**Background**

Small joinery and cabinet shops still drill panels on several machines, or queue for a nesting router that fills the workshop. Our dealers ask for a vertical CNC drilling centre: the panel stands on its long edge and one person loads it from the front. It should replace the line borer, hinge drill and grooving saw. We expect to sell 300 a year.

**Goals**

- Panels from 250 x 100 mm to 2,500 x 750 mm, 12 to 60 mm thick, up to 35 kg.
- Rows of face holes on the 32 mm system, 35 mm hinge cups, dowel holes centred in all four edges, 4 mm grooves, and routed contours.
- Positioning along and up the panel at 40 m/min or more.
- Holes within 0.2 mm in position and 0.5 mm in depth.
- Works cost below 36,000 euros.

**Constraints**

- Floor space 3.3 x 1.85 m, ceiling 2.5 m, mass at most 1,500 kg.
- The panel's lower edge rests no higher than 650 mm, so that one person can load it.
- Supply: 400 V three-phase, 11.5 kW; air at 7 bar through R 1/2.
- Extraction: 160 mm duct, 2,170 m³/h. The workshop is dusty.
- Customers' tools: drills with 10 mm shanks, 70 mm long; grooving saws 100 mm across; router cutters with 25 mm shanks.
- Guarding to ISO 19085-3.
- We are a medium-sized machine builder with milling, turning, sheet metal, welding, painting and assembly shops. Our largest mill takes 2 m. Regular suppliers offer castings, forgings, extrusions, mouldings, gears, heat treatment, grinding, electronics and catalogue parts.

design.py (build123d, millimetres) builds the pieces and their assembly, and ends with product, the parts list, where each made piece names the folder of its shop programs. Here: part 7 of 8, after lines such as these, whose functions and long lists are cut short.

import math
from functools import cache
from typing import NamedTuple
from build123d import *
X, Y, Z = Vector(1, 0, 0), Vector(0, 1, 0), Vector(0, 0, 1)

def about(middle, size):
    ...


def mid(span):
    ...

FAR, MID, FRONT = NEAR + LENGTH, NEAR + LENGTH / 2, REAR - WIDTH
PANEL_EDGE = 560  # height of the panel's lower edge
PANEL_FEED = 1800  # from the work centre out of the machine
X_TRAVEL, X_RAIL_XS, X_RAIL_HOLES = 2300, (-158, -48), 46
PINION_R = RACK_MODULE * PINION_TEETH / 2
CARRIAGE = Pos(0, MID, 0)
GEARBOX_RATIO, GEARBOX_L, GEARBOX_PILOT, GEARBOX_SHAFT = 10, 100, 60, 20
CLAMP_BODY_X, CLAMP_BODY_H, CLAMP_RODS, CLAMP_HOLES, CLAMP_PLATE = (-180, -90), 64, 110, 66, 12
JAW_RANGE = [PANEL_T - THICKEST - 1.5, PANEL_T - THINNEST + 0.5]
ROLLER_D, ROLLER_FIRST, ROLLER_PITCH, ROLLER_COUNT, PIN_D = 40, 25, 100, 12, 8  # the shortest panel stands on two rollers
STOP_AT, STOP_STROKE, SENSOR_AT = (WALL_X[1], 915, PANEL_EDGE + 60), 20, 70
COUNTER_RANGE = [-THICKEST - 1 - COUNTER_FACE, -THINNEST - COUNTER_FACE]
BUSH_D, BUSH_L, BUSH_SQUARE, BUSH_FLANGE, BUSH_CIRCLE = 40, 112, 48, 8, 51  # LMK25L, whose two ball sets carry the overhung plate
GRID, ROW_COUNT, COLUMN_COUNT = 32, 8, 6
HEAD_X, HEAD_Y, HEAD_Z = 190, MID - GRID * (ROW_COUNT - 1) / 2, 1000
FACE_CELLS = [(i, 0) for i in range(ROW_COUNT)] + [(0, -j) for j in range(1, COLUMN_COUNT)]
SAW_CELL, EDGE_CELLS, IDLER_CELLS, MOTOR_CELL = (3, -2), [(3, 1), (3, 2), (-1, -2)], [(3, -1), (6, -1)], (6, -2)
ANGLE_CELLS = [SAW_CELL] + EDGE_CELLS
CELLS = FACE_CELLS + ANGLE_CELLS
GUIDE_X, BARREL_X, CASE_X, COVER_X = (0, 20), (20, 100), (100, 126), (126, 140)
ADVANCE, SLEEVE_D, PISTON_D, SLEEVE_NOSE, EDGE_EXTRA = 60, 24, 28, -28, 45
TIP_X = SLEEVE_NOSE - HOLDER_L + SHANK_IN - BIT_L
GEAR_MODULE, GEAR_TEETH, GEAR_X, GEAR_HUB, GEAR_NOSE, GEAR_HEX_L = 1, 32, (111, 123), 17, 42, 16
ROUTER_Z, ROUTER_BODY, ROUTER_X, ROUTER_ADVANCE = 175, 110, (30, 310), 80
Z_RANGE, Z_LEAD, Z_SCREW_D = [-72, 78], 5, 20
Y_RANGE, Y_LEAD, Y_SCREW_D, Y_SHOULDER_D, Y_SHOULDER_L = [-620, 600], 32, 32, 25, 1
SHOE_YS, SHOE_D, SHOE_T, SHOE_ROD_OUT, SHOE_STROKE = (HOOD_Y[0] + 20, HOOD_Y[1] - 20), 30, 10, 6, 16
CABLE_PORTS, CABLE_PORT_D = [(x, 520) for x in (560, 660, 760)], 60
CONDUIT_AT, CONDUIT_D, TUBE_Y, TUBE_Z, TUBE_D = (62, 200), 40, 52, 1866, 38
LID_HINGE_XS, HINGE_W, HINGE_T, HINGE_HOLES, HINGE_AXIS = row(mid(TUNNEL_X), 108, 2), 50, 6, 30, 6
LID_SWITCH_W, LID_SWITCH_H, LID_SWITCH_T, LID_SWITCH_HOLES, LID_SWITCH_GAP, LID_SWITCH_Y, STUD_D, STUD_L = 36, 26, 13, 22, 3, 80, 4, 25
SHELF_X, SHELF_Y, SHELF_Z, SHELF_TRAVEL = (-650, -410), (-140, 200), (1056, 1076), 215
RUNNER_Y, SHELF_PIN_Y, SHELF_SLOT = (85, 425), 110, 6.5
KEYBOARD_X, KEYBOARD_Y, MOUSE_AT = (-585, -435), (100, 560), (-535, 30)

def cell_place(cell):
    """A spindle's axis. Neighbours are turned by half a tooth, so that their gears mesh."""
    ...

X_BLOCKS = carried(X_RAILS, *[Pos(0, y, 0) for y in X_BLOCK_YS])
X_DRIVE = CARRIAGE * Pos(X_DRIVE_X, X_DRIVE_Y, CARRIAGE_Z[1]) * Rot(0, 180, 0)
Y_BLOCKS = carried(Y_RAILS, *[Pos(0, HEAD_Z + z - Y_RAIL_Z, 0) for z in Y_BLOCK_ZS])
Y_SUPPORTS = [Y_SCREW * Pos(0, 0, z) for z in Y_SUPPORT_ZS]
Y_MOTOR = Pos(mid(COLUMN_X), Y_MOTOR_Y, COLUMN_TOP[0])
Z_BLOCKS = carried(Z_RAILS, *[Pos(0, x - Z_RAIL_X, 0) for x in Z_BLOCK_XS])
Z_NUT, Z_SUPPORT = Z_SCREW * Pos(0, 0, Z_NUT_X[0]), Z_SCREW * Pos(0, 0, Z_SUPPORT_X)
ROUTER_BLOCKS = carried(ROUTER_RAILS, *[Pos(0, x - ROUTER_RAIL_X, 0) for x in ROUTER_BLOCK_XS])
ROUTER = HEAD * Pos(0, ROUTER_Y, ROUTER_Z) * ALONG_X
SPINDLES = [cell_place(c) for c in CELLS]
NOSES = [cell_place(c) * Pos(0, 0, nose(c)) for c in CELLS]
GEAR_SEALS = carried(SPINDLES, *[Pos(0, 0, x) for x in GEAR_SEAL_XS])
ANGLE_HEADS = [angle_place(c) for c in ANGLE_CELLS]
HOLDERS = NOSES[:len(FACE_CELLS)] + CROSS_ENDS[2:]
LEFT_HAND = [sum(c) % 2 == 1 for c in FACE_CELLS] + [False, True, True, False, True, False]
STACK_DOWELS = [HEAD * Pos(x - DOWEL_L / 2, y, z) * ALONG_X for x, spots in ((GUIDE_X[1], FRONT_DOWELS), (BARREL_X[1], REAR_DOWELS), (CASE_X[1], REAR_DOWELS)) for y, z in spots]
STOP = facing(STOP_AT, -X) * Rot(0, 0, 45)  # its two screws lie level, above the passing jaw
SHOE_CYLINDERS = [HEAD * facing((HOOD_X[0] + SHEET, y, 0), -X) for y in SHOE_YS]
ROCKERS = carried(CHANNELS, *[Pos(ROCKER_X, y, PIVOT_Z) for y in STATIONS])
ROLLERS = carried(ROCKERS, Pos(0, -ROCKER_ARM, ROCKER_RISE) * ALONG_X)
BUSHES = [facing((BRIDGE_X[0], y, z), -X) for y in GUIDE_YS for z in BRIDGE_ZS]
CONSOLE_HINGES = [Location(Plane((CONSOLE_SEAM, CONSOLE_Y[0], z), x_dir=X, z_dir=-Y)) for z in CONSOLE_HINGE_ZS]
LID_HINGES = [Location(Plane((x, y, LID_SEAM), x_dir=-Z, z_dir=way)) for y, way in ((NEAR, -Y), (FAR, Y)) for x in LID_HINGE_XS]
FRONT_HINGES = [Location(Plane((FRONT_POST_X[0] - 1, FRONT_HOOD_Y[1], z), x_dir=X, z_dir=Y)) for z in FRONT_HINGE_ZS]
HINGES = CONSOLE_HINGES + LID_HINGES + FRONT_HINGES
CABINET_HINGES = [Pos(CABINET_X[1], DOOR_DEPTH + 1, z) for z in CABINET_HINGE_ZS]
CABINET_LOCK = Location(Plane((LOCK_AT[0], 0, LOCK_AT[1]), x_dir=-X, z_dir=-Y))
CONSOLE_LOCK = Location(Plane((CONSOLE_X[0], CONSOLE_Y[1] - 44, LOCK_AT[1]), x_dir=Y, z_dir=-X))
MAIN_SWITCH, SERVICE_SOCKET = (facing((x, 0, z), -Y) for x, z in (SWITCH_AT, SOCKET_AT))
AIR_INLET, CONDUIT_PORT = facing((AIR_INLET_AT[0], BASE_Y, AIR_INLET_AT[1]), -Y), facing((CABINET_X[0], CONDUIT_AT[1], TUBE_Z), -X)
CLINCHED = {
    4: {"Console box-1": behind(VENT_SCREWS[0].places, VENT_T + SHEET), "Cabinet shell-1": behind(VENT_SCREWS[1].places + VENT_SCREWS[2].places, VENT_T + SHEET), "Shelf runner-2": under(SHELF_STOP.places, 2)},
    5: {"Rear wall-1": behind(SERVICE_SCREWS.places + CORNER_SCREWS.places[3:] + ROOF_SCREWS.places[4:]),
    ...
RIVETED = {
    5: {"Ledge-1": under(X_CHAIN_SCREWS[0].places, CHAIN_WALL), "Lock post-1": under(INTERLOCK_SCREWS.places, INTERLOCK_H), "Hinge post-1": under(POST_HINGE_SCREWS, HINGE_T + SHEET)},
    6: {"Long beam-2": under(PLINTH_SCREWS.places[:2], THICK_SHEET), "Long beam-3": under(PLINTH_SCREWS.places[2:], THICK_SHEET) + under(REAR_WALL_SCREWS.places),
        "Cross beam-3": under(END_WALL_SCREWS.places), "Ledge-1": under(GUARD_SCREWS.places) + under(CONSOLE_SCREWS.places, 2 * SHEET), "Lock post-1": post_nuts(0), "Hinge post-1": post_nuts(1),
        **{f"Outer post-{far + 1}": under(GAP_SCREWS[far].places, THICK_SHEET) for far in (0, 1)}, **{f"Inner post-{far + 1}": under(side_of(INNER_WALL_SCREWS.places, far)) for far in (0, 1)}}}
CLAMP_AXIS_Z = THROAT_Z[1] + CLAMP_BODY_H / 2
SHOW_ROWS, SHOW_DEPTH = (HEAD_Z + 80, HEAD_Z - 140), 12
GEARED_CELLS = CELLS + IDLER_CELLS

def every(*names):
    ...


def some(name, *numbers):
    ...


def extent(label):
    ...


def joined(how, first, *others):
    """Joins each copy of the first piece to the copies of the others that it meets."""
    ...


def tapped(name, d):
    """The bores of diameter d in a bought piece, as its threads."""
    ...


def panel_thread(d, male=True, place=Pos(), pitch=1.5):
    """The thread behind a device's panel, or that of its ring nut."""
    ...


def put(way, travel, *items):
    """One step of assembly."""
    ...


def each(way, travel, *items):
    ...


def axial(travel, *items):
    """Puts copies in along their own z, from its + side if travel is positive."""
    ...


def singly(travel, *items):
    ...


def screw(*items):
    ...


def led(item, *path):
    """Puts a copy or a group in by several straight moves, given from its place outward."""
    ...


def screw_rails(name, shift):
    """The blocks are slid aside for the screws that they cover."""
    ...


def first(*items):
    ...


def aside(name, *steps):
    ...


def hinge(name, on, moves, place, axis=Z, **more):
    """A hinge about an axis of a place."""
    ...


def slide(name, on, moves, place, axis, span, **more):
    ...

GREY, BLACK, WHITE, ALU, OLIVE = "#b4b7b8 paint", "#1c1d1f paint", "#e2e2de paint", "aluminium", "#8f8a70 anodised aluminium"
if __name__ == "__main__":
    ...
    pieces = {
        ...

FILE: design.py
        "Cabinet door": {"folder": "cabinet_door", "material": "steel DC01", "finish": GREY},
        "Door gasket": {"bought": "self-adhesive hollow D gasket 15 x 22.5, EPDM", "grams": 450, "finish": "black rubber", "material": "rubber EPDM"},
        "Hinge pin half": {"bought": "weld-on lift-off hinge 80 mm", "grams": 45, "finish": GREY, "material": "mild steel S235"},
        "Hinge socket half": {"bought": "weld-on lift-off hinge 80 mm", "grams": 35, "finish": GREY, "material": "mild steel S235"},
        "Cabinet lock": {"bought": "quarter-turn lock, grip 24", "grams": 40, "finish": "chrome", "threads": panel_thread(22)},
        "Cabinet lock spindle": {"bought": "quarter-turn lock, grip 24", "grams": 22, "finish": "chrome", "threads": tapped("Cabinet lock spindle", 4)},
        "Lock cam": {"bought": "cam for a quarter-turn lock", "grams": 13, "finish": "zinc steel"},
        "Cam screw": {"bought": "ISO7380 M4x8", "finish": "zinc steel"},
        "Ring nut": {"bought": "ring nut M22 x 1.5", "grams": 9, "finish": "zinc steel", "threads": panel_thread(22, False)},
        "Entry nut": {"bought": "ring nut M32 x 1.5", "grams": 13, "finish": "zinc steel", "threads": panel_thread(32, False)},
        "Earth stud": {"bought": "weld-on earthing plate 40 x 40 with stud M6 x 12", "grams": 28, "finish": "copper", "material": "mild steel S235", "threads": [{"male": True, "d": 6, "pitch": 1, "from": [0, 0, 2], "to": [0, 0, 14]}]},
        "Earth nut": {"bought": "ISO4032 M6"},
        "Main switch": {"bought": "rotary main isolator 400 V 32 A", "grams": 110, "finish": "black plastic", "threads": panel_thread(22)},
        "Main switch handle": {"bought": "rotary main isolator 400 V 32 A", "grams": 50, "finish": "#b9bab8 plastic"},
        "Contact block": {"bought": "isolator contact block 400 V 32 A, three poles, with clip", "grams": 210, "finish": "#5b6770 plastic"},
        "Service socket": {"bought": "RJ45 service socket for a 22 mm hole", "grams": 30, "finish": "steel", "threads": panel_thread(22)},
        "Clipboard": {"bought": "magnetic clipboard A4", "grams": 240, "finish": "black plastic"},
        "Clipboard clip": {"bought": "magnetic clipboard A4", "grams": 30, "finish": "chrome"},
        "Clipboard magnet": {"bought": "MAGNET 20x2"},
        "Eye bolt": {"bought": "eye bolt DIN 580 M12", "grams": 170, "finish": "zinc steel", "threads": [{"male": True, "d": 12, "pitch": 1.75, "from": [0, 0, 0], "to": [0, 0, -20]}]},
        "Eye bolt nut": {"bought": "ISO4032 M12"},
        "Filter fan": {"bought": "filter fan 150 x 150, 24 V 5 W", "grams": 450, "finish": "#dcdcd8 plastic"},
        "Fan screw": {"bought": "ISO7380 M4x12", "finish": "zinc steel"},
        "Grommet": {"bought": "cable entry plate with membranes, for a 60 mm hole", "grams": 12, "finish": "black rubber", "material": "rubber EPDM"},
        "Mains gland": {"bought": "cable gland M32", "grams": 30, "finish": "#9b9d9e plastic", "threads": panel_thread(32)},
        "Mounting plate": {"folder": "mounting_plate", "material": "galvanised steel DX51D", "finish": "zinc steel"},
        "Mounting plate screw": {"bought": "ISO7380 M6x12", "finish": "zinc steel"},
        "Servo drive": {"bought": "servo drive 400 V, 6 A rated, 18 A peak, safe torque off, real-time Ethernet", "grams": 3200, "finish": "#4a4d52 plastic"},
        "Inverter": {"bought": "frequency inverter 400 V, 5.5 kW, safe torque off", "grams": 4200, "finish": "#2d2f33 plastic"},
        "Braking resistor": {"bought": "braking resistor 47 ohm 300 W", "grams": 1100, "finish": ALU},
        "Mains filter": {"bought": "mains filter 400 V 30 A", "grams": 1800, "finish": "zinc steel"},
        "Control computer": {"bought": "industrial PC 24 V 60 W with real-time Ethernet", "grams": 2600, "finish": ALU},
        "DIN rail": {"bought": "top-hat rail EN 60715 35 x 7.5 x 660", "grams": 220, "finish": "zinc steel"},
        "Wiring duct": {"bought": "slotted wiring duct 40 x 60 x 740", "grams": 240, "finish": "#8d9196 plastic"},
        "Device screw": {"bought": "ISO7380 M5x8", "finish": "zinc steel"},
        "Circuit breaker": {"bought": "circuit breaker 400 V 16 A, three poles, with rail clip", "grams": 340, "finish": "#dcdcd8 plastic"},
        "Main breaker": {"bought": "circuit breaker 400 V 25 A, three poles, with rail clip", "grams": 340, "finish": "#dcdcd8 plastic"},
        "Contactor": {"bought": "contactor 400 V 25 A, coil 24 V, with rail clip", "grams": 420, "finish": "#5b6770 plastic"},
        "Power supply": {"bought": "power supply 24 V 10 A, with rail clip", "grams": 900, "finish": ALU},
        "Safety relay": {"bought": "safety relay 24 V, two channels, with rail clip", "grams": 300, "finish": "#e6c619 plastic"},
        "Bus terminals": {"bought": "bus coupler with 32 inputs and 32 outputs, 24 V, with rail clip", "grams": 950, "finish": "#dcdcd8 plastic"},
        "Terminal row": {"bought": "row of 30 terminals 6 mm2, with rail clip", "grams": 420, "finish": "#8d9196 plastic"},
        "Board standoff": {"bought": "STANDOFF M3x10"},
        "Interface board": {"folder": "interface_board", "material": "FR4", "finish": "green plastic"},
        "Board screw": {"bought": "ISO7380 M3x6", "finish": "zinc steel"},
        "Rear wall": {"folder": "rear_wall", "material": "steel DC01", "finish": GREY},
        "Rear wall screw": {"bought": "ISO7380 M6x16", "finish": "zinc steel"},
        "Service panel": {"folder": "service_panel", "material": "steel DC01", "finish": GREY},
        "Service screw": {"bought": "ISO7380 M5x8", "finish": "zinc steel"},
        "End wall": {"folder": "end_wall", "material": "steel DC01", "finish": GREY},
        "End wall screw": {"bought": "ISO7380 M6x16", "finish": "zinc steel"},
        "Corner screw": {"bought": "ISO7380 M5x8", "finish": "zinc steel"},
        "Outfeed inner wall": {"folder": "outfeed_inner_wall", "material": "steel DC01", "finish": GREY},
        "Infeed inner wall": {"folder": "infeed_inner_wall", "material": "steel DC01", "finish": GREY},
        "Inner wall screw": {"bought": "ISO7380 M6x16", "finish": "zinc steel"},

        "Edge guard": {"bought": "oval cable grommet 200 x 60", "grams": 25, "finish": "black rubber", "material": "rubber EPDM"},
        "Roof": {"folder": "roof", "material": "steel DC01", "finish": GREY},
        "Extraction stub": {"folder": "extraction_stub", "material": "mild steel S235", "finish": GREY},
        "Roof screw": {"bought": "ISO7380 M5x8", "finish": "zinc steel"},
        "Extraction hose": {"bought": "extraction hose 160 mm, polyurethane", "grams": 200, "finish": "#a8947f plastic", "material": "TPU"},
        "Hose clip": {"bought": "wide hose clip 160 mm", "grams": 210, "finish": "zinc steel"},
        "Outfeed guard": {"folder": "outfeed_guard", "material": "steel DC01", "finish": GREY},
        "Infeed guard": {"folder": "infeed_guard", "material": "steel DC01", "finish": GREY},
        "Guard screw": {"bought": "ISO7380 M6x16", "finish": "zinc steel"},
        "Tunnel lid": {"folder": "tunnel_lid", "material": "steel DC01", "finish": GREY},
        "Lid knob": {"bought": "knob 26 mm with M5 stud", "grams": 10, "finish": "black plastic", "threads": [{"male": True, "d": 5, "pitch": 0.8, "from": [0, 0, 0], "to": [0, 0, -6]}]},
        "Lid switch": {"bought": "coded magnetic safety switch 24 V, two channels, 36 x 26 x 13", "grams": 40, "finish": "#e6c619 plastic"},
        "Lid target": {"bought": "coded target 36 x 26 x 13 for the lid", "grams": 20, "finish": "#e6c619 plastic"},
        "Clinch stud": {"bought": "STUD M4x25"},
        "Stud nut": {"bought": "ISO10511 M4"},
        "Fixed hinge leaf": {"bought": "polyamide hinge 50 x 50", "grams": 16, "finish": "black plastic", "material": "PA6-GF30"},
        "Moving hinge leaf": {"bought": "polyamide hinge 50 x 50", "grams": 10, "finish": "black plastic", "material": "PA6-GF30"},
        "Hinge screw": {"bought": "ISO10642 M5x12", "finish": "zinc steel"},
        "Post hinge screw": {"bought": "ISO10642 M5x20", "finish": "zinc steel"},
        "Clinch nut M4": {"bought": "CLINCH M4"},
        "Clinch nut M5": {"bought": "CLINCH M5"},
        "Clinch nut M6": {"bought": "CLINCH M6"},
        "Rivet nut M5": {"bought": "blind rivet nut M5, small head, knurled, steel", "grams": 2, "finish": "zinc steel", "threads": tapped("Rivet nut M5", 5)},
        "Rivet nut M6": {"bought": "blind rivet nut M6, small head, knurled, steel", "grams": 4, "finish": "zinc steel", "threads": tapped("Rivet nut M6", 6)},
        "Front hood side": {"folder": "front_hood_side", "material": "steel DC01", "finish": GREY},
        "Front hood roof": {"folder": "front_hood_roof", "material": "steel DC01", "finish": GREY},
        "Side window": {"folder": "side_window", "material": "acrylic", "finish": "#8ea4c0 plastic"},
        "Window tape": {"bought": "double-sided acrylic foam tape 19 x 1, as a frame", "grams": 11, "finish": "grey plastic", "material": "foam"},
        "Front hood screw": {"bought": "ISO7380 M6x16", "finish": "zinc steel"},
        "Apron": {"folder": "apron", "material": "steel DC01", "finish": GREY},
        "Apron screw": {"bought": "ISO7380 M6x16", "finish": "zinc steel"},
        "Front door": {"folder": "front_door", "material": "steel DC01", "finish": GREY},
        "Door window": {"folder": "door_window", "material": "PC", "finish": "clear"},
        "Door tape": {"bought": "double-sided acrylic foam tape 19 x 1, as a frame for the door", "grams": 42, "finish": "grey plastic", "material": "foam"},
        "Door handle": {"bought": "bow handle 150 mm, M6 inserts", "grams": 70, "finish": "black plastic", "threads": tapped("Door handle", 6)},
        "Handle screw": {"bought": "ISO7380 M6x12", "finish": "zinc steel"},
        "Door interlock": {"bought": "magnetic guard lock 24 V with two-channel safety switch", "grams": 520, "finish": "#e6c619 plastic"},
        "Interlock screw": {"bought": "ISO4762 M5x45"},
        "Lock target": {"bought": "coded target plate for the guard lock", "grams": 190, "finish": "zinc steel", "threads": tapped("Lock target", 5)},
        "Target screw": {"bought": "ISO7380 M5x10", "finish": "zinc steel"},
        "Console box": {"folder": "console_box", "material": "steel DC01", "finish": GREY},
        "Lead grommet": {"bought": "cable grommet for a 16 mm hole", "grams": 2, "finish": "black rubber", "material": "rubber EPDM"},
        "Console screw": {"bought": "ISO7380 M6x16", "finish": "zinc steel"},
        "Console top screw": {"bought": "ISO7380 M5x8", "finish": "zinc steel"},
        "Tie screw": {"bought": "ISO7380 M6x12", "finish": "zinc steel"},
        "Console door": {"folder": "console_door", "material": "steel DC01", "finish": GREY},
        "Tray bar": {"folder": "tray_bar", "material": "mild steel S235", "finish": GREY},
        "Console lock": {"bought": "quarter-turn lock, grip 56", "grams": 70, "finish": "chrome", "threads": panel_thread(22)},
        "Console lock spindle": {"bought": "quarter-turn lock, grip 56", "grams": 48, "finish": "chrome", "threads": tapped("Console lock spindle", 4)},
        "Key switch": {"bought": "key switch 24 V with its keys", "grams": 70, "finish": "#7d6f52 paint", "threads": panel_thread(22)},
        "Cable tube": {"folder": "cable_tube", "material": "mild steel S235", "finish": GREY},
        "Tube socket": {"bought": "set-screw conduit connector 38 mm, M32, die-cast", "grams": 110, "finish": "#c3c5c5 paint", "material": "zinc", "threads": panel_thread(32) + tapped("Tube socket", 4)},
        "Tube set screw": {"bought": "ISO4026 M4x5"},
        "Conduit": {"bought": "corrugated conduit 40 mm with elbow M32", "grams": 110, "finish": "#b9aea2 plastic", "threads": panel_thread(32, place=Pos(*CONDUIT_AT, TUBE_Z).inverse() * CONDUIT_PORT)},
        "Monitor shell": {"folder": "monitor_shell", "material": "steel DC01", "finish": GREY},
        "Monitor rim": {"folder": "monitor_rim", "material": "mild steel S235", "finish": GREY},
        "Monitor cheek": {"folder": "monitor_cheek", "material": "acrylic", "finish": "#3f74c2 plastic"},
        "Cheek tape": {"bought": "double-sided acrylic foam tape 9 x 1", "grams": 4, "finish": "grey plastic", "material": "foam"},
        "Touch screen": {"bought": "touch monitor 21.5 inch, 24 V 30 W", "grams": 4800, "finish": "#15171a plastic", "threads": tapped("Touch screen", 4)},
        "Screen screw": {"bought": "ISO7380 M4x10", "finish": "zinc steel"},
        "Shell screw, thread lock": {"bought": "ISO7380 M5x8", "finish": "zinc steel"},
        "Emergency stop button": {"bought": "emergency stop button 22 mm, two channels", "grams": 70, "finish": "#d02a22 plastic", "threads": panel_thread(22)},
        "Push button": {"bought": "illuminated push button 22 mm, 24 V", "grams": 35, "finish": "#dcdcd8 plastic", "threads": panel_thread(22)},
        "Keyboard tray": {"folder": "keyboard_tray", "material": "mild steel S235", "finish": GREY},
        "Shelf runner": {"folder": "shelf_runner", "material": "steel DC01", "finish": GREY},
        "Shelf glide": {"bought": "self-adhesive nylon glide strip 8 x 340", "grams": 20, "finish": "white plastic", "material": "PA6"},
        "Tray screw, thread lock": {"bought": "ISO7380 M5x20", "finish": "zinc steel"},
        "Mouse shelf": {"folder": "mouse_shelf", "material": "steel DC01", "finish": "#77797a paint"},
        "Shelf stop screw": {"bought": "ISO7380 M4x10", "finish": "zinc steel"},
        "Mouse mat": {"folder": "mouse_mat", "material": "rubber", "finish": "black rubber"},
        "Keyboard": {"bought": "USB keyboard", "grams": 650, "finish": "#34373d plastic"},
        "Mouse": {"bought": "cordless mouse", "grams": 90, "finish": "#3d4350 plastic"},
    }

    # The spindles are numbered as CELLS: 13 face spindles, the saw, then the three edge heads.
    spindles, geared, faces = range(1, len(CELLS) + 1), range(1, len(GEARED_CELLS) + 1), len(FACE_CELLS)
    heads, rockers = range(1, len(ANGLE_CELLS) + 1), range(1, len(ROCKERS) + 1)
    sleeve = dict(zip(spindles, every("Drill sleeve", "Edge sleeve")))
    spindle = dict(zip(spindles, every("Drill spindle", "Edge spindle")))
    gear = dict(enumerate(every("Spindle gear", "Idler gear", "Drill motor pinion"), 1))
    pair = lambda name, k: some(name, 2 * k - 1, 2 * k)
    bits = {"Right-hand bit": iter(every("Right-hand bit")), "Left-hand bit": iter(every("Left-hand bit"))}
    bit = {1: "Cup cutter-1", **{k + 1: next(bits["Left-hand bit" if LEFT_HAND[k] else "Right-hand bit"]) for k in range(1, len(HOLDERS))}}
    tool = lambda *ks: [label for k in ks for label in (f"Bit holder-{k}", f"Bit set screw-{k}", bit[k])]
    cross_holders = lambda h: (faces + 2 * h - 3, faces + 2 * h - 2)
    torque_rod = dict(zip(heads, every("Saw torque rod", "Edge torque rod")))
    cap_screws = lambda h: some("Angle cap screw", *range(4 * h - 3, 4 * h + 1))
    angle_head = lambda h: [f"Angle housing-{h}", f"Angle set screw-{h}", torque_rod[h], *pair("Angle cap", h), *pair("Cross bearing outer", h), *cap_screws(h)]
    leaves = lambda *ks: some("Fixed hinge leaf", *ks) + some("Moving hinge leaf", *ks)
    sheet_hinges = len(HINGES) - len(FRONT_HINGES)
    leaf_screws = lambda moving, *ks: [label for k in ks for label in (pair("Hinge screw", k) if moving else pair("Hinge screw", k + len(HINGES)) if k <= sheet_hinges else pair("Post hinge screw", k - sheet_hinges))]
    holder_of = lambda name, sizes: {f"{name} M{d}-{k}": holder for d, held in sizes.items() for k, holder in enumerate([h for h, places in held.items() for _ in places], 1)}
    clinch_nuts, rivet_nuts = holder_of("Clinch nut", CLINCHED), holder_of("Rivet nut", RIVETED)
    nuts_of = lambda *sheets: [nut for nut, sheet in clinch_nuts.items() if sheet in sheets]
    studded = every("Outfeed guard", "Infeed guard", "Tunnel lid")
    on_studs = lambda k: [every("Lid switch", "Lid target")[k - 1], *pair("Clinch stud", k), *pair("Stud nut", k)]
    hung = lambda *ks: some("Moving hinge leaf", *ks) + leaf_screws(True, *ks)

    bodies = {
        "frame": every("End beam"),
        "carriage": every("X block", "Carriage plate", "X block screw", "Gearbox", "Gearbox screw", "X motor", "X motor screw", "Clamp foot", "Clamp foot screw", "Throat", "Datum jaw", "Datum screw",
                          "Clamp cylinder", "Clamp screw", "Chain arm", "Chain arm screw, thread lock", "X chain arm screw") + ["Jaw facing-1", "X chain end-2", *nuts_of("Chain arm-1")],
        "X pinion": every("Gearbox output", "X pinion"),
        "X rotor": every("Gearbox input", "X motor shaft", "Gearbox hub screw"),
        "jaw": every("Clamp ram", "Clamp jaw", "Jaw screw") + ["Jaw facing-2"],
        "panel": every("Panel"),
        "stop pin": every("Stop pin"),
        "counter": every("Counter rod", "Guide rod", "Counter plate", "Counter facing", "Facing tape", "Rod screw", "Counter bar", "Bar screw", "Pressure strip", "Pressure strip screw, thread lock", "Housing stay",
                         "Outfeed housing", "Infeed housing", "Housing screw", "Stay screw"),
        **{f"rocker {k}": [f"Rocker-{k}", f"Roller axle-{k}", f"Spring seat-{k + len(ROCKERS)}"] for k in rockers},
        **{f"roller {k}": [f"Roller-{k}"] for k in rockers},
        "Y screw": every("Y ball screw", "Y fixed bearing inner", "Y collar", "Y locknut", "Y floating bearing inner", "Y support ring", "Y clip", "Screw pulley") + ["Pulley set screw-1"],
        "Y rotor": every("Y motor shaft", "Motor pulley") + ["Pulley set screw-2"],
        "Y slide": every("Y block", "Y ball nut", "Y nut bracket", "Y nut screw", "Y slide", "Y block screw", "Y bracket screw", "Z rail", "Z rail screw", "Z bearing block", "Z support screw", "Z end stop", "Z stop screw", "Z buffer", "Z motor plate",
                         "Z motor plate screw", "Z motor", "Z motor screw", "Hood outlet side", "Hood fixing side", "Hood roof", "Hood outlet", "Hood screw", "Shoe cylinder", "Shoe cylinder screw")
        + ["Y chain end-2", *pair("Y chain screw", 2)],
        **{f"shoe {k}": [f"Shoe rod-{k}", f"Pressure shoe-{k}", f"Shoe screw, thread lock-{k}"] for k in (1, 2)},
        "Z screw": every("Z ball screw", "Z bearing", "Z coupling", "Coupling screw", "Z motor shaft"),
        "head": every("Z block", "Z ball nut", "Z nut bracket", "Z nut screw", "Z plate", "Z block screw", "Z bracket screw", "Router rail", "Router rail screw", "Router cylinder", "Router cylinder screw",
                      "Guide plate", "Barrel block", "Gear case", "Gear cover", "Block dowel", "Guide plate screw", "Gear cover screw", "Block mount screw", "Sleeve seal", "Seal retainer", "Retainer screw",
                      "Gear seal", "Gear bearing outer", "Drill motor", "Drill motor screw", "Air fitting", "Head valve terminal", "Head valve screw"),
        "router slide": every("Router block", "Router plate", "Router block screw", "Router lug", "Lug screw", "Lug rod screw", "Router cylinder rod", "Router", "Router screw"),
        "router rotor": every("Router shaft", "Router cutter"),
        "drill rotor": every("Drill motor shaft", "Drill motor pinion"),
        **{f"gear {k}": [gear[k], *pair("Gear bearing inner", k)] for k in geared},
        **{f"sleeve {k}": [sleeve[k], f"Piston ring-{k}", f"Spindle seal-{k}", *pair("Spindle bearing outer", k)] + (angle_head(k - faces) if k > faces else []) for k in spindles},
        **{f"spindle {k}": [spindle[k], *pair("Spindle bearing inner", k)] + ([f"Input mitre gear-{k - faces}"] if k > faces else tool(k)) for k in spindles},
        **{f"cross spindle {h}": [f"Cross spindle-{h}", f"Cross mitre gear-{h}", *pair("Cross bearing inner", h)]
           + (tool(*cross_holders(h)) if h > 1 else every("Saw spindle nut", "Saw flange", "Saw blade", "Saw screw")) for h in heads},
        "cabinet door": every("Cabinet door", "Door gasket", "Hinge socket half", "Cabinet lock", "Main switch", "Contact block", "Service socket", "Clipboard", "Clipboard clip", "Clipboard magnet")
        + some("Ring nut", 1, 2, 3) + ["Earth stud-2", "Earth nut-2"],
        "cabinet lock": ["Cabinet lock spindle-1", "Lock cam-1", "Cam screw-1"],
        "switch handle": every("Main switch handle"),
        "console door": every("Console door", "Tray bar", "Console lock", "Key switch", "Monitor shell", "Monitor rim", "Cheek tape", "Monitor cheek", "Touch screen", "Screen screw", "Shell screw, thread lock", "Emergency stop button",
                              "Push button", "Keyboard tray", "Shelf runner", "Shelf glide", "Tray screw, thread lock", "Shelf stop screw", "Keyboard") + hung(1, 2, 3) + every("Ring nut")[3:]
        + ["Lead grommet-2", *nuts_of("Console door-1", "Monitor shell-1", "Keyboard tray-1", "Shelf runner-2")],
        "console lock": ["Console lock spindle-1", "Lock cam-2", "Cam screw-2"],
        "shelf": every("Mouse shelf", "Mouse mat"),
        "mouse": every("Mouse"),
        "outfeed lid": ["Tunnel lid-1", "Lid knob-1", *hung(4, 5), *nuts_of("Tunnel lid-1"), *on_studs(3)],
        "infeed lid": ["Tunnel lid-2", "Lid knob-2", *hung(6, 7), *nuts_of("Tunnel lid-2"), *on_studs(4)],
        "front door": every("Front door", "Door tape", "Door window", "Door handle", "Handle screw", "Lock target", "Target screw") + hung(8, 9) + nuts_of("Front door-1"),
    }

    joins = [
        # MAG fillet welds on the frame; TIG stitches on sheet
        *joined("weld", "End beam", "Base cap", "Long beam", "Foot bracket", "Pedestal", "Outer post"),
        *joined("weld", "Long beam", "Cross beam", "Short beam", "Inner post", "Lock post", "Hinge post"),
        *joined("weld", "Pedestal", "Short beam", "X beam", "Tie"),
        *joined("weld", "Outer post", "Tie", "Post cap", "Wall pad"),
        *joined("weld", "Inner post", "Wall pad"),
        *joined("weld", "X beam", "X beam cap", "Ledge", "Front rail seat", "Rear rail seat", "X end stop"),
        *joined("weld", "X beam neck", "X beam cap", "Ledge", "Front rail seat", "Rear rail seat"),
        *joined("weld", "Lock post", "Ledge", "Bridge", "Guard tie"),
        *joined("weld", "Hinge post", "Ledge", "Bridge", "Guard tie"),
        *joined("weld", "Column foot", "Cross beam", "Column"),
        *joined("weld", "Column", "Column top", "Y rail seat", "Y end stop"),
        *joined("weld", "Roller channel", "Channel cap"),
        *joined("weld", "Hood roof", "Hood outlet side", "Hood fixing side"),
        *joined("weld", "Hood outlet side", "Hood outlet"),
        *joined("weld", "Plinth panel", "Plinth side"),
        *joined("weld", "Cabinet shell", "Cabinet floor", "Cabinet top", "Mounting bar", "Hinge pin half"),
        *joined("weld", "Cabinet sill", "Cabinet floor", "Cabinet top"),
        *joined("weld", "Console door", "Tray bar"),
        *joined("weld", "Cabinet door", "Hinge socket half"),
        *joined("weld", "Roof", "Extraction stub"),
        *joined("weld", "Front hood roof", "Front hood side"),
        *joined("weld", "Monitor shell", "Monitor rim"),
        *joined("weld", "Keyboard tray", "Shelf runner"),
        *joined("press", "X pinion", "Gearbox output"),
        *joined("press", "Drill motor pinion", "Drill motor shaft"),
        *joined("press", "Y ball screw", "Y fixed bearing inner", "Y floating bearing inner"),
        *joined("press", "Z ball screw", "Z bearing"),
        *joined("clamp", "Z coupling", "Z ball screw", "Z motor shaft"),
        *joined("clamp", "Gearbox input", "X motor shaft"),
        *joined("press", "Router shaft", "Router cutter"),
        *[[f"Spring seat-{k}", f"Roller channel-{1 + (k > ROLLER_COUNT)}", "press"] for k in rockers],
        *[[f"Rocker-{k}", label, "press"] for k in rockers for label in (f"Roller axle-{k}", f"Spring seat-{k + len(ROCKERS)}")],
        *joined("press", "Guide plate", "Sleeve seal"),
        *[[f"Gear seal-{k}", "Gear case-1" if k % 2 else "Gear cover-1", "press"] for k in range(1, len(GEAR_SEALS) + 1)],
        *[[f"Block dowel-{k}", "Barrel block-1" if k < 5 else "Gear case-1", "press"] for k in range(1, len(STACK_DOWELS) + 1)],
        *[[gear[k], ring, "press"] for k in geared for ring in pair("Gear bearing inner", k)],
        *[[sleeve[k], ring, "press"] for k in spindles for ring in (f"Spindle seal-{k}", *pair("Spindle bearing outer", k))],
        *[[spindle[k], ring, "press"] for k in spindles for ring in pair("Spindle bearing inner", k)],
        *[[f"Angle housing-{h}", ring, "press"] for h in heads for ring in pair("Cross bearing outer", h)],
        *[[f"Angle housing-{h}", torque_rod[h], "glue"] for h in heads],  # retaining compound
        ["Z buffer-1", "Z end stop-1", "glue"], ["Z buffer-2", "Z bearing block-1", "glue"],
        *[[f"Cross spindle-{h}", label, "press"] for h in heads for label in (f"Cross mitre gear-{h}", *pair("Cross bearing inner", h))],
        ["Jaw facing-1", "Datum jaw-1", "glue"], ["Jaw facing-2", "Clamp jaw-1", "glue"],
        # panes and facings are bonded with foam tape, which lets them expand
        *joined("glue", "Facing tape", "Counter plate", "Counter facing"),
        *joined("glue", "Window tape", "Front hood side", "Side window"),
        *joined("glue", "Door tape", "Front door", "Door window"),
        *joined("glue", "Cheek tape", "Monitor rim", "Monitor cheek"),
        *joined("glue", "Mouse shelf", "Mouse mat"),
        *joined("glue", "Keyboard tray", "Shelf glide"),
        *joined("press", "Mounting plate", "Board standoff"),
        *[[sheet, nut, "press"] for nut, sheet in clinch_nuts.items()],
        *[[sheet, stud, "press"] for k, sheet in enumerate(studded, 1) for stud in pair("Clinch stud", k)],
        *[[wall, nut, "crimp"] for nut, wall in rivet_nuts.items()],
        *joined("glue", "Cabinet door", "Door gasket"),
        *joined("clamp", "DIN rail", "Main breaker", "Circuit breaker", "Contactor", "Power supply", "Safety relay", "Bus terminals", "Terminal row"),
        *joined("clamp", "Main switch", "Contact block"),
        *joined("press", "Extraction hose", "Extraction stub"),
        *joined("clamp", "Extraction hose", "Hose clip"),
        *joined("glue", "Clipboard", "Clipboard magnet"),
        ["Earth stud-1", "Cabinet shell-1", "weld"], ["Earth stud-2", "Cabinet door-1", "weld"], ["Earth stud-3", "Long beam-3", "weld"],
        *[[grommet, sheet, "press"] for grommet, sheet in zip(every("Grommet", "Lead grommet", "Edge guard"), ["Cabinet shell-1"] * len(CABLE_PORTS) + every("Cabinet floor", "Console box", "Console door", "Outfeed inner wall"))],
        *[[blank, sheet, "snap"] for blank, sheet in zip(every("Blanking plug"), every("Plinth panel", "Outfeed guard", "Infeed guard"))],
        *joined("magnet", "Clipboard magnet", "Cabinet door"), ["Keyboard-1", "Keyboard tray-1", "rests"],
    ]

    pin_of = lambda place: place * Pos(0, 0, HINGE_AXIS)
    joints = [
        slide("X", "frame", "carriage", X_BLOCKS[0], Y, about(0, X_TRAVEL)),
        slide("Y", "frame", "Y slide", Y_BLOCKS[0], Z, Y_RANGE),
        slide("Z", "Y slide", "head", Z_BLOCKS[0], X, Z_RANGE),
        hinge("X pinion", "carriage", "X pinion", X_DRIVE),
        hinge("X rotor", "carriage", "X rotor", X_DRIVE),
        hinge("Y screw", "frame", "Y screw", Y_SUPPORTS[1]),
        hinge("Y rotor", "frame", "Y rotor", Y_MOTOR),
        hinge("Z screw", "Y slide", "Z screw", Z_SUPPORT),
        slide("jaw", "carriage", "jaw", CARRIAGE * Pos(CLAMP_BODY_X[1], 0, CLAMP_AXIS_Z), X, JAW_RANGE, after={"panel feed": PANEL_FEED}),
        # The panel is slid in by hand up to the stop pin, and then gripped; a long one is gripped anew while the counter plate holds it.
        slide("panel feed", "carriage", "panel", CARRIAGE * Pos(0, 0, PANEL_EDGE), Y, (0, PANEL_FEED), comes_out=True, holds_by=["Jaw facing-2", "Panel-1"]),
        slide("stop", "frame", "stop pin", STOP, -X, (0, STOP_STROKE)),
        slide("counter", "frame", "counter", BUSHES[0], X, COUNTER_RANGE, after={"panel feed": PANEL_FEED}),
        *[slide(f"shoe {k}", "Y slide", f"shoe {k}", SHOE_CYLINDERS[k - 1], -X, (0, SHOE_STROKE)) for k in (1, 2)],  # they meet the panel 4 before the end of their stroke
        *[hinge(f"rocker {k}", "frame", f"rocker {k}", ROCKERS[k - 1], X, range=[0, 14]) for k in rockers],
        *[hinge(f"roller {k}", f"rocker {k}", f"roller {k}", ROLLERS[k - 1]) for k in rockers],
        slide("router advance", "head", "router slide", ROUTER_BLOCKS[0], -X, (0, ROUTER_ADVANCE)),
        hinge("router", "router slide", "router rotor", ROUTER * Pos(0, 0, ROUTER_X[0])),
        hinge("drills", "head", "drill rotor", cell_place(MOTOR_CELL) * Pos(0, 0, COVER_X[1])),
        *[hinge(f"gear {k}", "head", f"gear {k}", cell_place(c) * Pos(0, 0, mid(GEAR_X))) for k, c in enumerate(GEARED_CELLS, 1)],
        *[slide(f"advance {k}", "head", f"sleeve {k}", SPINDLES[k - 1], -X, (0, ADVANCE)) for k in spindles],
        *[hinge(f"spindle {k}", f"sleeve {k}", f"spindle {k}", NOSES[k - 1]) for k in spindles],
        *[hinge(f"cross spindle {h}", f"sleeve {faces + h}", f"cross spindle {h}", ANGLE_HEADS[h - 1], X) for h in heads],
        hinge("cabinet door", "frame", "cabinet door", CABINET_HINGES[1] * Pos(6.5, 0, 0), range=[0, 203], after={"cabinet lock": 90}),
        hinge("cabinet lock", "cabinet door", "cabinet lock", CABINET_LOCK, range=[0, 90], holds_by=["Cabinet lock spindle-1", "Cabinet lock-1"]),
        hinge("main switch", "cabinet door", "switch handle", MAIN_SWITCH, range=[0, 90], holds_by=["Main switch handle-1", "Main switch-1"]),
        hinge("console door", "frame", "console door", pin_of(CONSOLE_HINGES[1]), Y, range=[0, 162], after={"console lock": 90}),
        hinge("console lock", "console door", "console lock", CONSOLE_LOCK, range=[0, 90], holds_by=["Console lock spindle-1", "Console lock-1"]),
        slide("shelf", "console door", "shelf", Pos(mid(SHELF_X), SHELF_PIN_Y, SHELF_Z[0]), Y, (0, SHELF_TRAVEL)),
        slide("mouse", "shelf", "mouse", Pos(*MOUSE_AT, SHELF_Z[1]), Z, (0, 60), loose=True),
        hinge("outfeed lid", "frame", "outfeed lid", pin_of(LID_HINGES[0]), Y, range=[0, 180], holds_by="hand"),
        hinge("infeed lid", "frame", "infeed lid", pin_of(LID_HINGES[2]), Y, range=[0, 180], holds_by="hand"),
        hinge("front door", "frame", "front door", pin_of(FRONT_HINGES[0]), Y, range=[0, 180]),
    ]

    def gear_train():
        """Each gear is driven by a neighbour that is nearer to the motor."""
        number = {cell: k for k, cell in enumerate(GEARED_CELLS + [MOTOR_CELL], 1)}
        turning = [MOTOR_CELL]
        for i, j in turning:
            for cell in ((i + 1, j), (i - 1, j), (i, j + 1), (i, j - 1)):
                if cell in number and cell not in turning:
                    turning.append(cell)
                    yield {"follows": f"gear {number[cell]}", "drive": "drills" if (i, j) == MOTOR_CELL else f"gear {number[i, j]}", "ratio": -1, "between": [gear[number[cell]], gear[number[i, j]]]}

    couples = [
        {"follows": "X pinion", "drive": "X", "ratio": math.degrees(1 / PINION_R), "between": ["X pinion-1", "Rack-1"]},
        {"follows": "X rotor", "drive": "X pinion", "ratio": GEARBOX_RATIO, "between": ["Gearbox input-1", "Gearbox output-1"], "unit": True},
        {"follows": "Y screw", "drive": "Y", "ratio": -360 / Y_LEAD, "between": ["Y ball screw-1", "Y ball nut-1"], "unit": True},
        {"follows": "Y rotor", "drive": "Y screw", "between": ["Motor pulley-1", "Screw pulley-1"], "belt": "Y belt-1"},
        {"follows": "Z screw", "drive": "Z", "ratio": -360 / Z_LEAD, "between": ["Z ball screw-1", "Z ball nut-1"], "unit": True},
        *gear_train(),
        *[{"follows": f"spindle {k}", "drive": f"gear {k}", "ratio": 1, "between": [spindle[k], gear[k]]} for k in spindles],
        *[{"follows": f"cross spindle {h}", "drive": f"spindle {faces + h}", "ratio": -1, "between": [f"Cross mitre gear-{h}", f"Input mitre gear-{h}"]} for h in heads],
    ]

    piston = lambda bore, bar=6: round(math.pi / 4 * bore ** 2 * bar / 10)  # N
    air = lambda joint, fixed, moving, force, speed: {"joint": joint, "by": [fixed, moving], "rated": force, "peak": force, "speed": speed}
    drives = [
        {"joint": "X", "by": ["X motor-1", "X motor shaft-1"], "rated": 800, "peak": 1400, "speed": 833},
        {"joint": "Y", "by": ["Y motor-1", "Y motor shaft-1"], "rated": 1800, "peak": 4900, "speed": 833, "brake": True},
        {"joint": "Z", "by": ["Z motor-1", "Z motor shaft-1"], "rated": 2700, "peak": 7000, "speed": 250},
        {"joint": "drills", "by": ["Drill motor-1", "Drill motor shaft-1"], "rated": 2.9, "peak": 5, "speed": 7500 * 6},
        {"joint": "router", "by": ["Router-1", "Router shaft-1"], "rated": 2.7, "peak": 4, "speed": 18000 * 6},
        air("jaw", "Clamp cylinder-1", "Clamp ram-1", piston(50), 100),
        air("stop", "Stop cylinder-1", "Stop pin-1", piston(32), 200),
        air("counter", "Counter cylinder-1", "Counter rod-1", 2 * piston(40, 2), 100),
        air("router advance", "Router cylinder-1", "Router cylinder rod-1", piston(32), 200),
        *[air(f"shoe {k}", f"Shoe cylinder-{k}", f"Shoe rod-{k}", piston(16, 3) - 10, 200) for k in (1, 2)],  # less the return spring
        *[air(f"advance {k}", "Barrel block-1", sleeve[k], piston(SLEEVE_D), 300) for k in spindles],  # the piston less its ring face, which stays under air
    ]

    def bench_sleeve(k):
        ring = pair("Spindle bearing outer", k), pair("Spindle bearing inner", k)
        return aside(f"sleeve {k}", first(sleeve[k]), put(X, 25, f"Piston ring-{k}"), put(-X, 10, f"Spindle seal-{k}"), put(-X, 8, ring[0][0], ring[1][0]), put(X, 70, ring[0][1], ring[1][1]), put(X, 190, spindle[k]),
                     put(-X, 14, f"Bit holder-{k}" if k <= faces else f"Input mitre gear-{k - faces}"))

    def bench_gear(k):
        """The bearings are pressed on by their inner rings, with the gear's flank on the anvil."""
        front, rear = zip(pair("Gear bearing outer", k), pair("Gear bearing inner", k))
        return aside(f"gear {k}", first(gear[k]), put(-X, 70, *front), put(X, 12, *rear))

    def bench_tools(*ks):
        return axial(-22, *[bit[k] for k in ks]) + singly(6, *some("Bit set screw", *ks))

    def bench_head(h):
        way = Plane(ANGLE_HEADS[h - 1]).x_dir
        ends = some("Bit holder", *cross_holders(h)) if h > 1 else ["Saw spindle nut-1", "Saw flange-1"]
        return aside(f"cross spindle {h}", first(f"Cross spindle-{h}"), put(way, 40, f"Cross mitre gear-{h}")) + aside(
            f"angle head {h}", first(f"Angle housing-{h}"), put(X, 16, torque_rod[h]), put(way, 80, f"@cross spindle {h}"), axial(-20, *pair("Cross bearing outer", h), *pair("Cross bearing inner", h)),
            axial(-14, *pair("Angle cap", h)), axial(13, *cap_screws(h)), put(way, 14, ends[0]), put(-way, 14, ends[1]),
            bench_tools(*cross_holders(h)) if h > 1 else [])

    def bench_rocker(k):
        return aside(f"rocker {k}", first(f"Rocker-{k}"), put(-Z, 10, f"Spring seat-{k + len(ROCKERS)}"), put(Z, 40, f"Roller-{k}"), put(X, 56, f"Roller axle-{k}"))

    def bench_channel(c):
        ks = range(ROLLER_COUNT * (c - 1) + 1, ROLLER_COUNT * c + 1)
        return aside(f"roller rail {c}", clinched(f"Roller channel-{c}"), put(Y * (2 * c - 3), 10, f"Channel cap-{c}"), put(Z, 85, *some("Spring seat", *ks)), put(-X, 68, *some("Rocker pin", *[2 * k for k in ks])),
                     put(Z, 85, *some("Roller spring", *ks)), each(Z, 60, *[f"@rocker {k}" for k in ks]), put(-X, 68, *some("Rocker pin", *[2 * k - 1 for k in ks])))

    def bench_wall(c):
        mine = lambda *names: [label for label in every(*names) if (extent(label)[0][1] > MID) == (c == 2)]
        return aside(f"back support {c}", clinched(f"Back wall-{c}"), put(-X, 8, *mine("Slide strip", "Low bar", "High bar")), axial(24, *mine("Strip screw, thread lock")),
                     put(-X, 20, f"@roller rail {c}"), axial(13, *mine("Channel screw")), put(Z, 10, *mine("Pin clip")))

    def clinched(sheet):
        return first(sheet) + axial(6, *nuts_of(sheet))

    def with_nuts(way, travel, sheet):
        return aside(sheet, clinched(sheet)) + put(way, travel, f"@{sheet}")

    def with_switch(way, travel, k):
        """A guard with its lid switch, or a lid with its target."""
        sheet = studded[k - 1]
        return aside(sheet, clinched(sheet), put(-X, STUD_L + 1, *pair("Clinch stud", k)), put(X, STUD_L, on_studs(k)[0]), put(X, 12, *pair("Stud nut", k))) + put(way, travel, f"@{sheet}")

    def hang(way, *ks):
        return put(way, 10, *leaves(*ks)) + axial(21, *leaf_screws(False, *ks), *leaf_screws(True, *ks))

    outward = lambda name, travel: [step for label in every(name) for step in put(Y * math.copysign(1, mid([c[1] for c in extent(label)]) - MID), travel, label)]
    order = [
        # the frame is welded, its seats are finished, and it is painted and levelled
        *first("End beam-1"), *put(Y, 20, "Long beam"), *put(Y, 20, "End beam-2"), *put(Z, 130, "Cross beam", "Short beam"),
        *put(-X, 10, "Base cap-1", "Base cap-2"), *put(X, 10, "Base cap-3", "Base cap-4"), *outward("Foot bracket", 10),
        *put(Z, 10, "Pedestal", "Outer post", "Inner post", "Column foot"), *put(Z, 170, "Tie"), *put(Z, 10, "Post cap"), *put(-X, 10, "Wall pad"),
        *put(Z, 10, "X beam"), *each(Z, 90, "X beam cap", "X beam neck"), *put(-X, 10, "Ledge"), *each(Z, 20, "Front rail seat", "Rear rail seat"), *put(Z, 10, "X end stop", "Earth stud-3"),
        *put(-X, 10, "Lock post", "Hinge post"), *put(X, 10, "Bridge", "Guard tie"), *put(Z, 10, "Column"), *put(-Y, 10, "Y rail seat", "Y end stop"), *put(Z, 10, "Column top"),
        *put(-Z, 40, "Foot nut"), *put(-Z, 60, "Levelling foot"), *axial(16, *rivet_nuts), *axial(20, "End buffer"), *put(Z, 14, "Earth nut-3"),
        # X axis and clamp
        *put(Z, 30, "X rail", "X block"), *screw_rails("X", 90), *put(Z, 30, "Rack"), *screw("Rack screw"), *put(Z, 10, "Rail end block"), *axial(50, "Rail end screw"),
        *aside("X gearbox", first("Gearbox", "Gearbox input", "Gearbox output"), put(-Z, 25, "X pinion")), *aside("chain arm", clinched("Chain arm-1")),
        *aside("carriage", first("Carriage plate"), put(Z, 55, "@X gearbox"), put(Z, 10, "Clamp foot"), axial(35, "Gearbox screw", "Clamp foot screw"), put(Z, 10, "@chain arm"), screw("Chain arm screw, thread lock")),
        *put(Z, 35, "@carriage"), *axial(30, "X block screw"), *put(Z, 40, "X motor", "X motor shaft"), *screw("X motor screw"), *axial(55, "Gearbox hub screw"),
        *aside("throat", first("Throat"), put(Z, 10, "Datum jaw"), axial(25, "Datum screw"), put(-X, 5, "Jaw facing-1")),
        *aside("clamp", first("Clamp cylinder", "Clamp ram"), put(X, 10, "Clamp jaw"), axial(25, "Jaw screw"), put(X, 5, "Jaw facing-2")),
        *put(Z, 10, "@throat"), *put(Z, 50, "@clamp"), *axial(95, "Clamp screw"), *put(Z, 10, "X chain end"), *axial(17, "X chain screw", "X chain arm screw"),
        # Y axis
        *put(-Y, 45, "Y rail", "Y block"), *screw_rails("Y", 100), *put(-Y, 10, "Y floating housing"), *axial(62, *every("Y support screw")[:2]),
        *aside("Y screw", first("Y ball screw", "Y ball nut"), put(-Z, 20, "Y floating bearing outer", "Y floating bearing inner"), put(-Z, 8, "Y support ring"), put(-X, 20, "Y clip"),
               put(Z, 850, "Y nut bracket"), screw("Y nut screw"), put(Z, 115, "Y bearing block"),
               *[put(Z, 110, f"Y fixed bearing outer-{k}", f"Y fixed bearing inner-{k}") for k in (1, 2)], put(Z, 85, "Y collar"), put(Z, 85, "Y bearing cover"), screw("Y cover screw"), put(Z, 70, "Y locknut")),
        *led("@Y screw", Z * 26, Y * -80), *axial(62, *every("Y support screw")[2:]),
        *put(-Z, 60, "Y motor", "Y motor shaft"), *singly(36, "Y motor screw"), *each(Z, 15, "Y motor washer", "Y motor nut"), *put(Z, 36, "Screw pulley", "Motor pulley"), *axial(32, "Pulley set screw"),
        {"put": ["Y belt-1"], "in_place": "wound"},
        *put(-Y, 20, "Y slide"), *axial(55, "Y block screw", "Y bracket screw"), *with_nuts(X, 10, "Y chain arm-1"), *screw("Y chain arm screw"), *singly(10, "Y chain end"), *singly(11, "Y chain screw"),
        # dust hood and Z axis
        *aside("dust hood", first("Hood roof-1"), put(Z, 10, "Hood outlet side", "Hood fixing side"), put(Z, 10, "Hood roof-2"), put(-Y, 10, "Hood outlet"),
               put(X, 20, "Shoe cylinder", "Shoe rod"), screw("Shoe cylinder screw"), put(-X, 10, "Pressure shoe"), axial(18, "Shoe screw, thread lock")),
        *put(-Y, 10, "@dust hood"), *singly(13, "Hood screw"),
        *put(-Y, 35, "Z rail", "Z block"), *screw_rails("Z", 90), *put(-Y, 30, "Z bearing block", "Z bearing"), *axial(56, "Z support screw"), *put(-X, 5, "Z buffer-2"),
        *aside("Z screw", first("Z ball screw", "Z ball nut"), put(X, 200, "Z nut bracket"), screw("Z nut screw")),
        *put(-X, 65, "@Z screw"), *put(X, 50, "Z coupling"), *put(X, 10, "Z motor plate"), *screw("Z motor plate screw"), *put(X, 40, "Z motor", "Z motor shaft"), *screw("Z motor screw"), *axial(25, "Coupling screw"),
        *put(-X, 15, "Z buffer-1"), *put(-Y, 50, "Z end stop"), *axial(62, "Z stop screw"),
        # the drill block is built on a bench
        *[step for k in spindles for step in bench_sleeve(k)], *[step for h in heads for step in bench_head(h)],
        *[step for k in geared for step in bench_gear(k)],
        *aside("gear case", first("Gear case"), put(X, 28, *every("Gear seal")[::2])), *aside("gear cover", first("Gear cover"), put(-X, 10, *every("Gear seal")[1::2])),
        *aside("drill block", first("Barrel block"), put(-X, 12, "Block dowel-1", "Block dowel-2"), put(-X, 12, "Guide plate"), axial(35, "Guide plate screw"), put(-X, 6, "Sleeve seal"), put(-X, 6, "Seal retainer"), screw("Retainer screw"),
               each(X, 215, *[f"@sleeve {k}" for k in spindles]), put(X, 12, "Block dowel-3", "Block dowel-4"), put(X, 25, "@gear case"), put(X, 12, "Block dowel-5", "Block dowel-6"), each(X, 90, *[f"@gear {k}" for k in geared]),
               put(X, 12, "@gear cover"), axial(55, "Gear cover screw"), axial(5, "Air fitting"), bench_tools(*range(1, faces + 1)), each(-X, 160, *[f"@angle head {h}" for h in heads]), axial(20, "Angle set screw"),
               axial(-6, "Saw blade"), screw("Saw screw"), put(Y, 10, "Z plate"), axial(40, "Block mount screw")),
        *led("@drill block", Y * -12, X * 40, Y * -10, X * 200, Y * -400), *axial(40, "Z block screw", "Z bracket screw"),
        *aside("drill motor", first("Drill motor", "Drill motor shaft"), put(-X, 15, "Drill motor pinion")),
        *put(X, 32, "@drill motor"), *screw("Drill motor screw"), *put(X, 10, "Head valve terminal"), *screw("Head valve screw"),
        *put(-Y, 35, "Router rail", "Router block"), *screw_rails("Router", 55), *put(-Y, 10, "Router cylinder", "Router cylinder rod"), *axial(55, "Router cylinder screw"),
        *aside("router plate", first("Router plate"), put(Y, 10, "Router lug"), screw("Lug screw")),
        *put(-Y, 40, "@router plate"), *axial(25, "Router block screw"), *axial(46, "Lug rod screw"), *put(-Y, 10, "Router", "Router shaft"), *screw("Router screw"), *put(-X, 38, "Router cutter"),
        # counter-pressure unit, back support and rollers
        *put(-X, BUSH_L, "Linear bush"), *screw("Bush screw"), *put(X, 10, "Counter cylinder", "Counter rod"), *screw("Counter cylinder screw"), *put(-X, 220, "Guide rod"),
        *aside("counter plate", first("Counter plate"), put(X, 5, "Facing tape"), put(-X, 10, "Counter bar"), axial(35, "Bar screw"), put(X, 10, "Pressure strip"), axial(35, "Pressure strip screw, thread lock")),
        *put(X, 10, "@counter plate"), *singly(35, "Rod screw"), *[step for k in rockers for step in bench_rocker(k)], *bench_channel(1), *bench_channel(2),
        *bench_wall(1), *put(-Y, 1300, "@back support 1"), *bench_wall(2), *put(Y, 1300, "@back support 2"), *singly(32, "Wall screw"), *put(X, 80, "Gap cover"), *screw("Gap cover screw"),
        *put(X, 15, "Stop cylinder", "Stop pin"), *screw("Stop screw"), *put(X, 6, "Panel sensor"), *screw("Sensor screw"), *put(Z, 760, "Counter facing"), *put(Z, 14, "Housing stay"),
        *put(-Y, 40, "Outfeed housing"), *put(Y, 40, "Infeed housing"), *screw("Housing screw", "Stay screw"),
        # cabinet
        *aside("plinth", first("Plinth panel"), put(Y, 10, "Plinth side"), axial(6, *nuts_of(*every("Plinth side"))), put(-Y, 30, "Air inlet", "Blanking plug-1"), put(Y, 25, "Air inlet nut"),
               put(X, 10, "Air unit"), singly(70, "Air unit screw"), put(-X, 10, "Main valve terminal"), singly(70, "Main valve screw")),
        *put(Z, 10, "@plinth"), *screw("Plinth screw"),
        *aside("switchgear", clinched("Mounting plate-1"), put(Y, 12, "Board standoff"), put(-Y, 10, "Servo drive", "Inverter", "Braking resistor", "Mains filter", "Control computer", "DIN rail", "Wiring duct"),
               axial(12, "Device screw"), put(-Y, 10, "Main breaker", "Circuit breaker", "Contactor", "Power supply", "Safety relay", "Bus terminals", "Terminal row", "Interface board"), screw("Board screw")),
        *aside("cabinet", clinched("Cabinet shell-1"), put(-Z, 10, "Cabinet floor"), put(Z, 10, "Cabinet top"), put(-Y, 10, "Cabinet sill"), put(-Y, 10, "Mounting bar"), put(-Y, 10, "Earth stud-1"),
               put(Z, 22, "Eye bolt"), put(-Z, 20, "Eye bolt nut"), axial(14, "Grommet", "Mains gland", "Tube socket-2"), put(-Y, 14, "Earth nut-1"),
               put(-Y, 400, "@switchgear"), screw("Mounting plate screw"), put(X, 50, "Filter fan-2", "Filter fan-3"), axial(13, *every("Fan screw")[4:]), put(-X, 14, "Conduit"), singly(-40, "Entry nut-3"),
               *[led(f"Entry nut-{k}", X * 40, Z * -60, Y * -260) for k in (2, 4)]),
        *put(Z, 10, "@cabinet"), *[step for k, side in enumerate((1, 1, -1, -1), 1) for step in led(f"Cabinet screw-{k}", Z * 14, X * side * 60, Z * 26, Y * -450)],
        *aside("cabinet door", first("Cabinet door"), put(Y, 25, "Door gasket"), put(-Y, 75, "Cabinet lock", "Cabinet lock spindle"), put(-Y, 75, "Main switch", "Main switch handle"),
               put(-Y, 40, "Service socket"), put(Y, 75, *some("Ring nut", 1, 2, 3)), put(Y, 50, "Contact block", "Lock cam-1", "Earth stud-2"), put(Y, 14, "Cam screw-1", "Earth nut-2")),
        *led("@cabinet door", X * 15, Y * -120), *put(X, 15, "Hinge pin half", "Hinge socket half"),
        *aside("clipboard", first("Clipboard", "Clipboard clip"), put(Y, 5, "Clipboard magnet")), *put(-Y, 10, "@clipboard"),
        # enclosure, guards and console
        *with_nuts(X, 10, "Outfeed inner wall-1"), *with_nuts(X, 10, "Infeed inner wall-1"), *singly(17, "Inner wall screw"), *put(X, 8, "Edge guard"),
        *with_nuts(X, 40, "Rear wall-1"), *screw("Rear wall screw"), *put(Y, 10, "End wall"), *screw("End wall screw", "Corner screw"),
        *aside("roof", first("Roof"), put(Z, 45, "Extraction stub")), *put(Z, 45, "@roof"), *screw("Roof screw"), *put(X, 10, "Service panel"), *screw("Service screw"),
        *put(Z, 70, "Extraction hose"), *put(Z, 170, "Hose clip"),
        *with_switch(-Y, 30, 1), *with_switch(Y, 30, 2), *screw("Guard screw"), *axial(13, *every("Tie screw")[2:]), *axial(8, "Blanking plug-2", "Blanking plug-3"),
        *with_switch(Z, 70, 3), *with_switch(Z, 70, 4), *axial(8, "Lid knob"), *hang(-Y, 4, 5), *hang(Y, 6, 7),
        *aside("front hood", first("Front hood roof"), put(-Z, 10, "Front hood side"), each(Y, 10, "Window tape-1", "Side window-1"), each(-Y, 10, "Window tape-2", "Side window-2")),
        *put(Z, 1700, "@front hood"), *screw("Front hood screw"), *put(-X, 10, "Apron"), *screw("Apron screw"), *put(Y, 10, "Door interlock"), *screw("Interlock screw"),
        *aside("front door", clinched("Front door-1"), each(X, 40, "Door tape", "Door window"), put(-X, 10, "Door handle"), screw("Handle screw"), put(X, 35, "Lock target"), screw("Target screw")), *put(-X, 40, "@front door"), *hang(Y, 8, 9),
        *put(-X, 25, "Cable tube"), *aside("console box", clinched("Console box-1"), put(X, 50, "Filter fan-1", "Tube socket-1", "Lead grommet-1"), axial(13, *every("Fan screw")[:4]), put(-X, 14, "Entry nut-1")),
        *put(-X, 30, "@console box"), *screw("Console screw", "Console top screw"), *axial(13, *every("Tie screw")[:2]), *axial(6, "Tube set screw"),
        *aside("monitor", clinched("Monitor shell-1"), put(-Y, 10, "Monitor rim-1"), put(Y, 10, "Monitor rim-2"), put(X, 65, "Cheek tape"), put(X, 65, "Monitor cheek", "Touch screen"), screw("Screen screw"),
               put(-X, 50, "Emergency stop button", "Push button"), put(X, 50, *every("Ring nut")[5:])),
        *aside("tray", clinched("Keyboard tray-1"), put(-Z, 10, "Shelf runner"), axial(6, *nuts_of("Shelf runner-2")), put(-Z, 10, "Shelf glide"), put(-Y, 130, "Mouse shelf"), screw("Shelf stop screw"), put(Z, 10, "Mouse mat")),
        *aside("console door", clinched("Console door-1"), put(X, 45, "Tray bar"), put(-X, 14, "Lead grommet-2"), put(-X, 20, "@monitor"), put(-X, 10, "@tray"), screw("Shell screw, thread lock", "Tray screw, thread lock"), put(-X, 70, "Console lock", "Console lock spindle"), put(-X, 35, "Key switch"),
               put(X, 65, "Ring nut-4", "Ring nut-5"), put(X, 10, "Lock cam-2"), put(X, 10, "Cam screw-2")),
        *led("@console door", Y * -9, X * -80), *hang(-Y, 1, 2, 3), *put(Z, 10, "Keyboard", "Mouse"), *put(Y, PANEL_FEED, "Panel"),
    ]

    def drill_row(z):
        feed, row_spindles = -(HEAD_X + TIP_X - ADVANCE + SHOW_DEPTH), range(2, ROW_COUNT + 1)
        shoes = lambda stroke: {"shoe 1": stroke, "shoe 2": stroke}
        return [{"move": {"Y": z - HEAD_Z, "Z": 10, **{f"advance {k}": ADVANCE for k in row_spindles}}, "seconds": 0.7},
                {"move": {"Z": feed, "drills": -1440 * (1 + SHOW_ROWS.index(z)), **shoes(SHOE_STROKE)}, "seconds": 0.7}, {"move": {"Z": 10, **shoes(0)}, "seconds": 0.4}]

    show = [
        {"move": {"X": X_TRAVEL / 2}, "seconds": 1.2}, {"move": {"X": 0}, "seconds": 1.2},
        *[step for z in SHOW_ROWS for step in drill_row(z)],
        {"move": {"Y": Y_RANGE[1], "Z": Z_RANGE[1], **{f"advance {k}": 0 for k in range(2, ROW_COUNT + 1)}}, "seconds": 0.8},
        {"move": {"X": -X_TRAVEL / 2}, "seconds": 1.4},
    ]
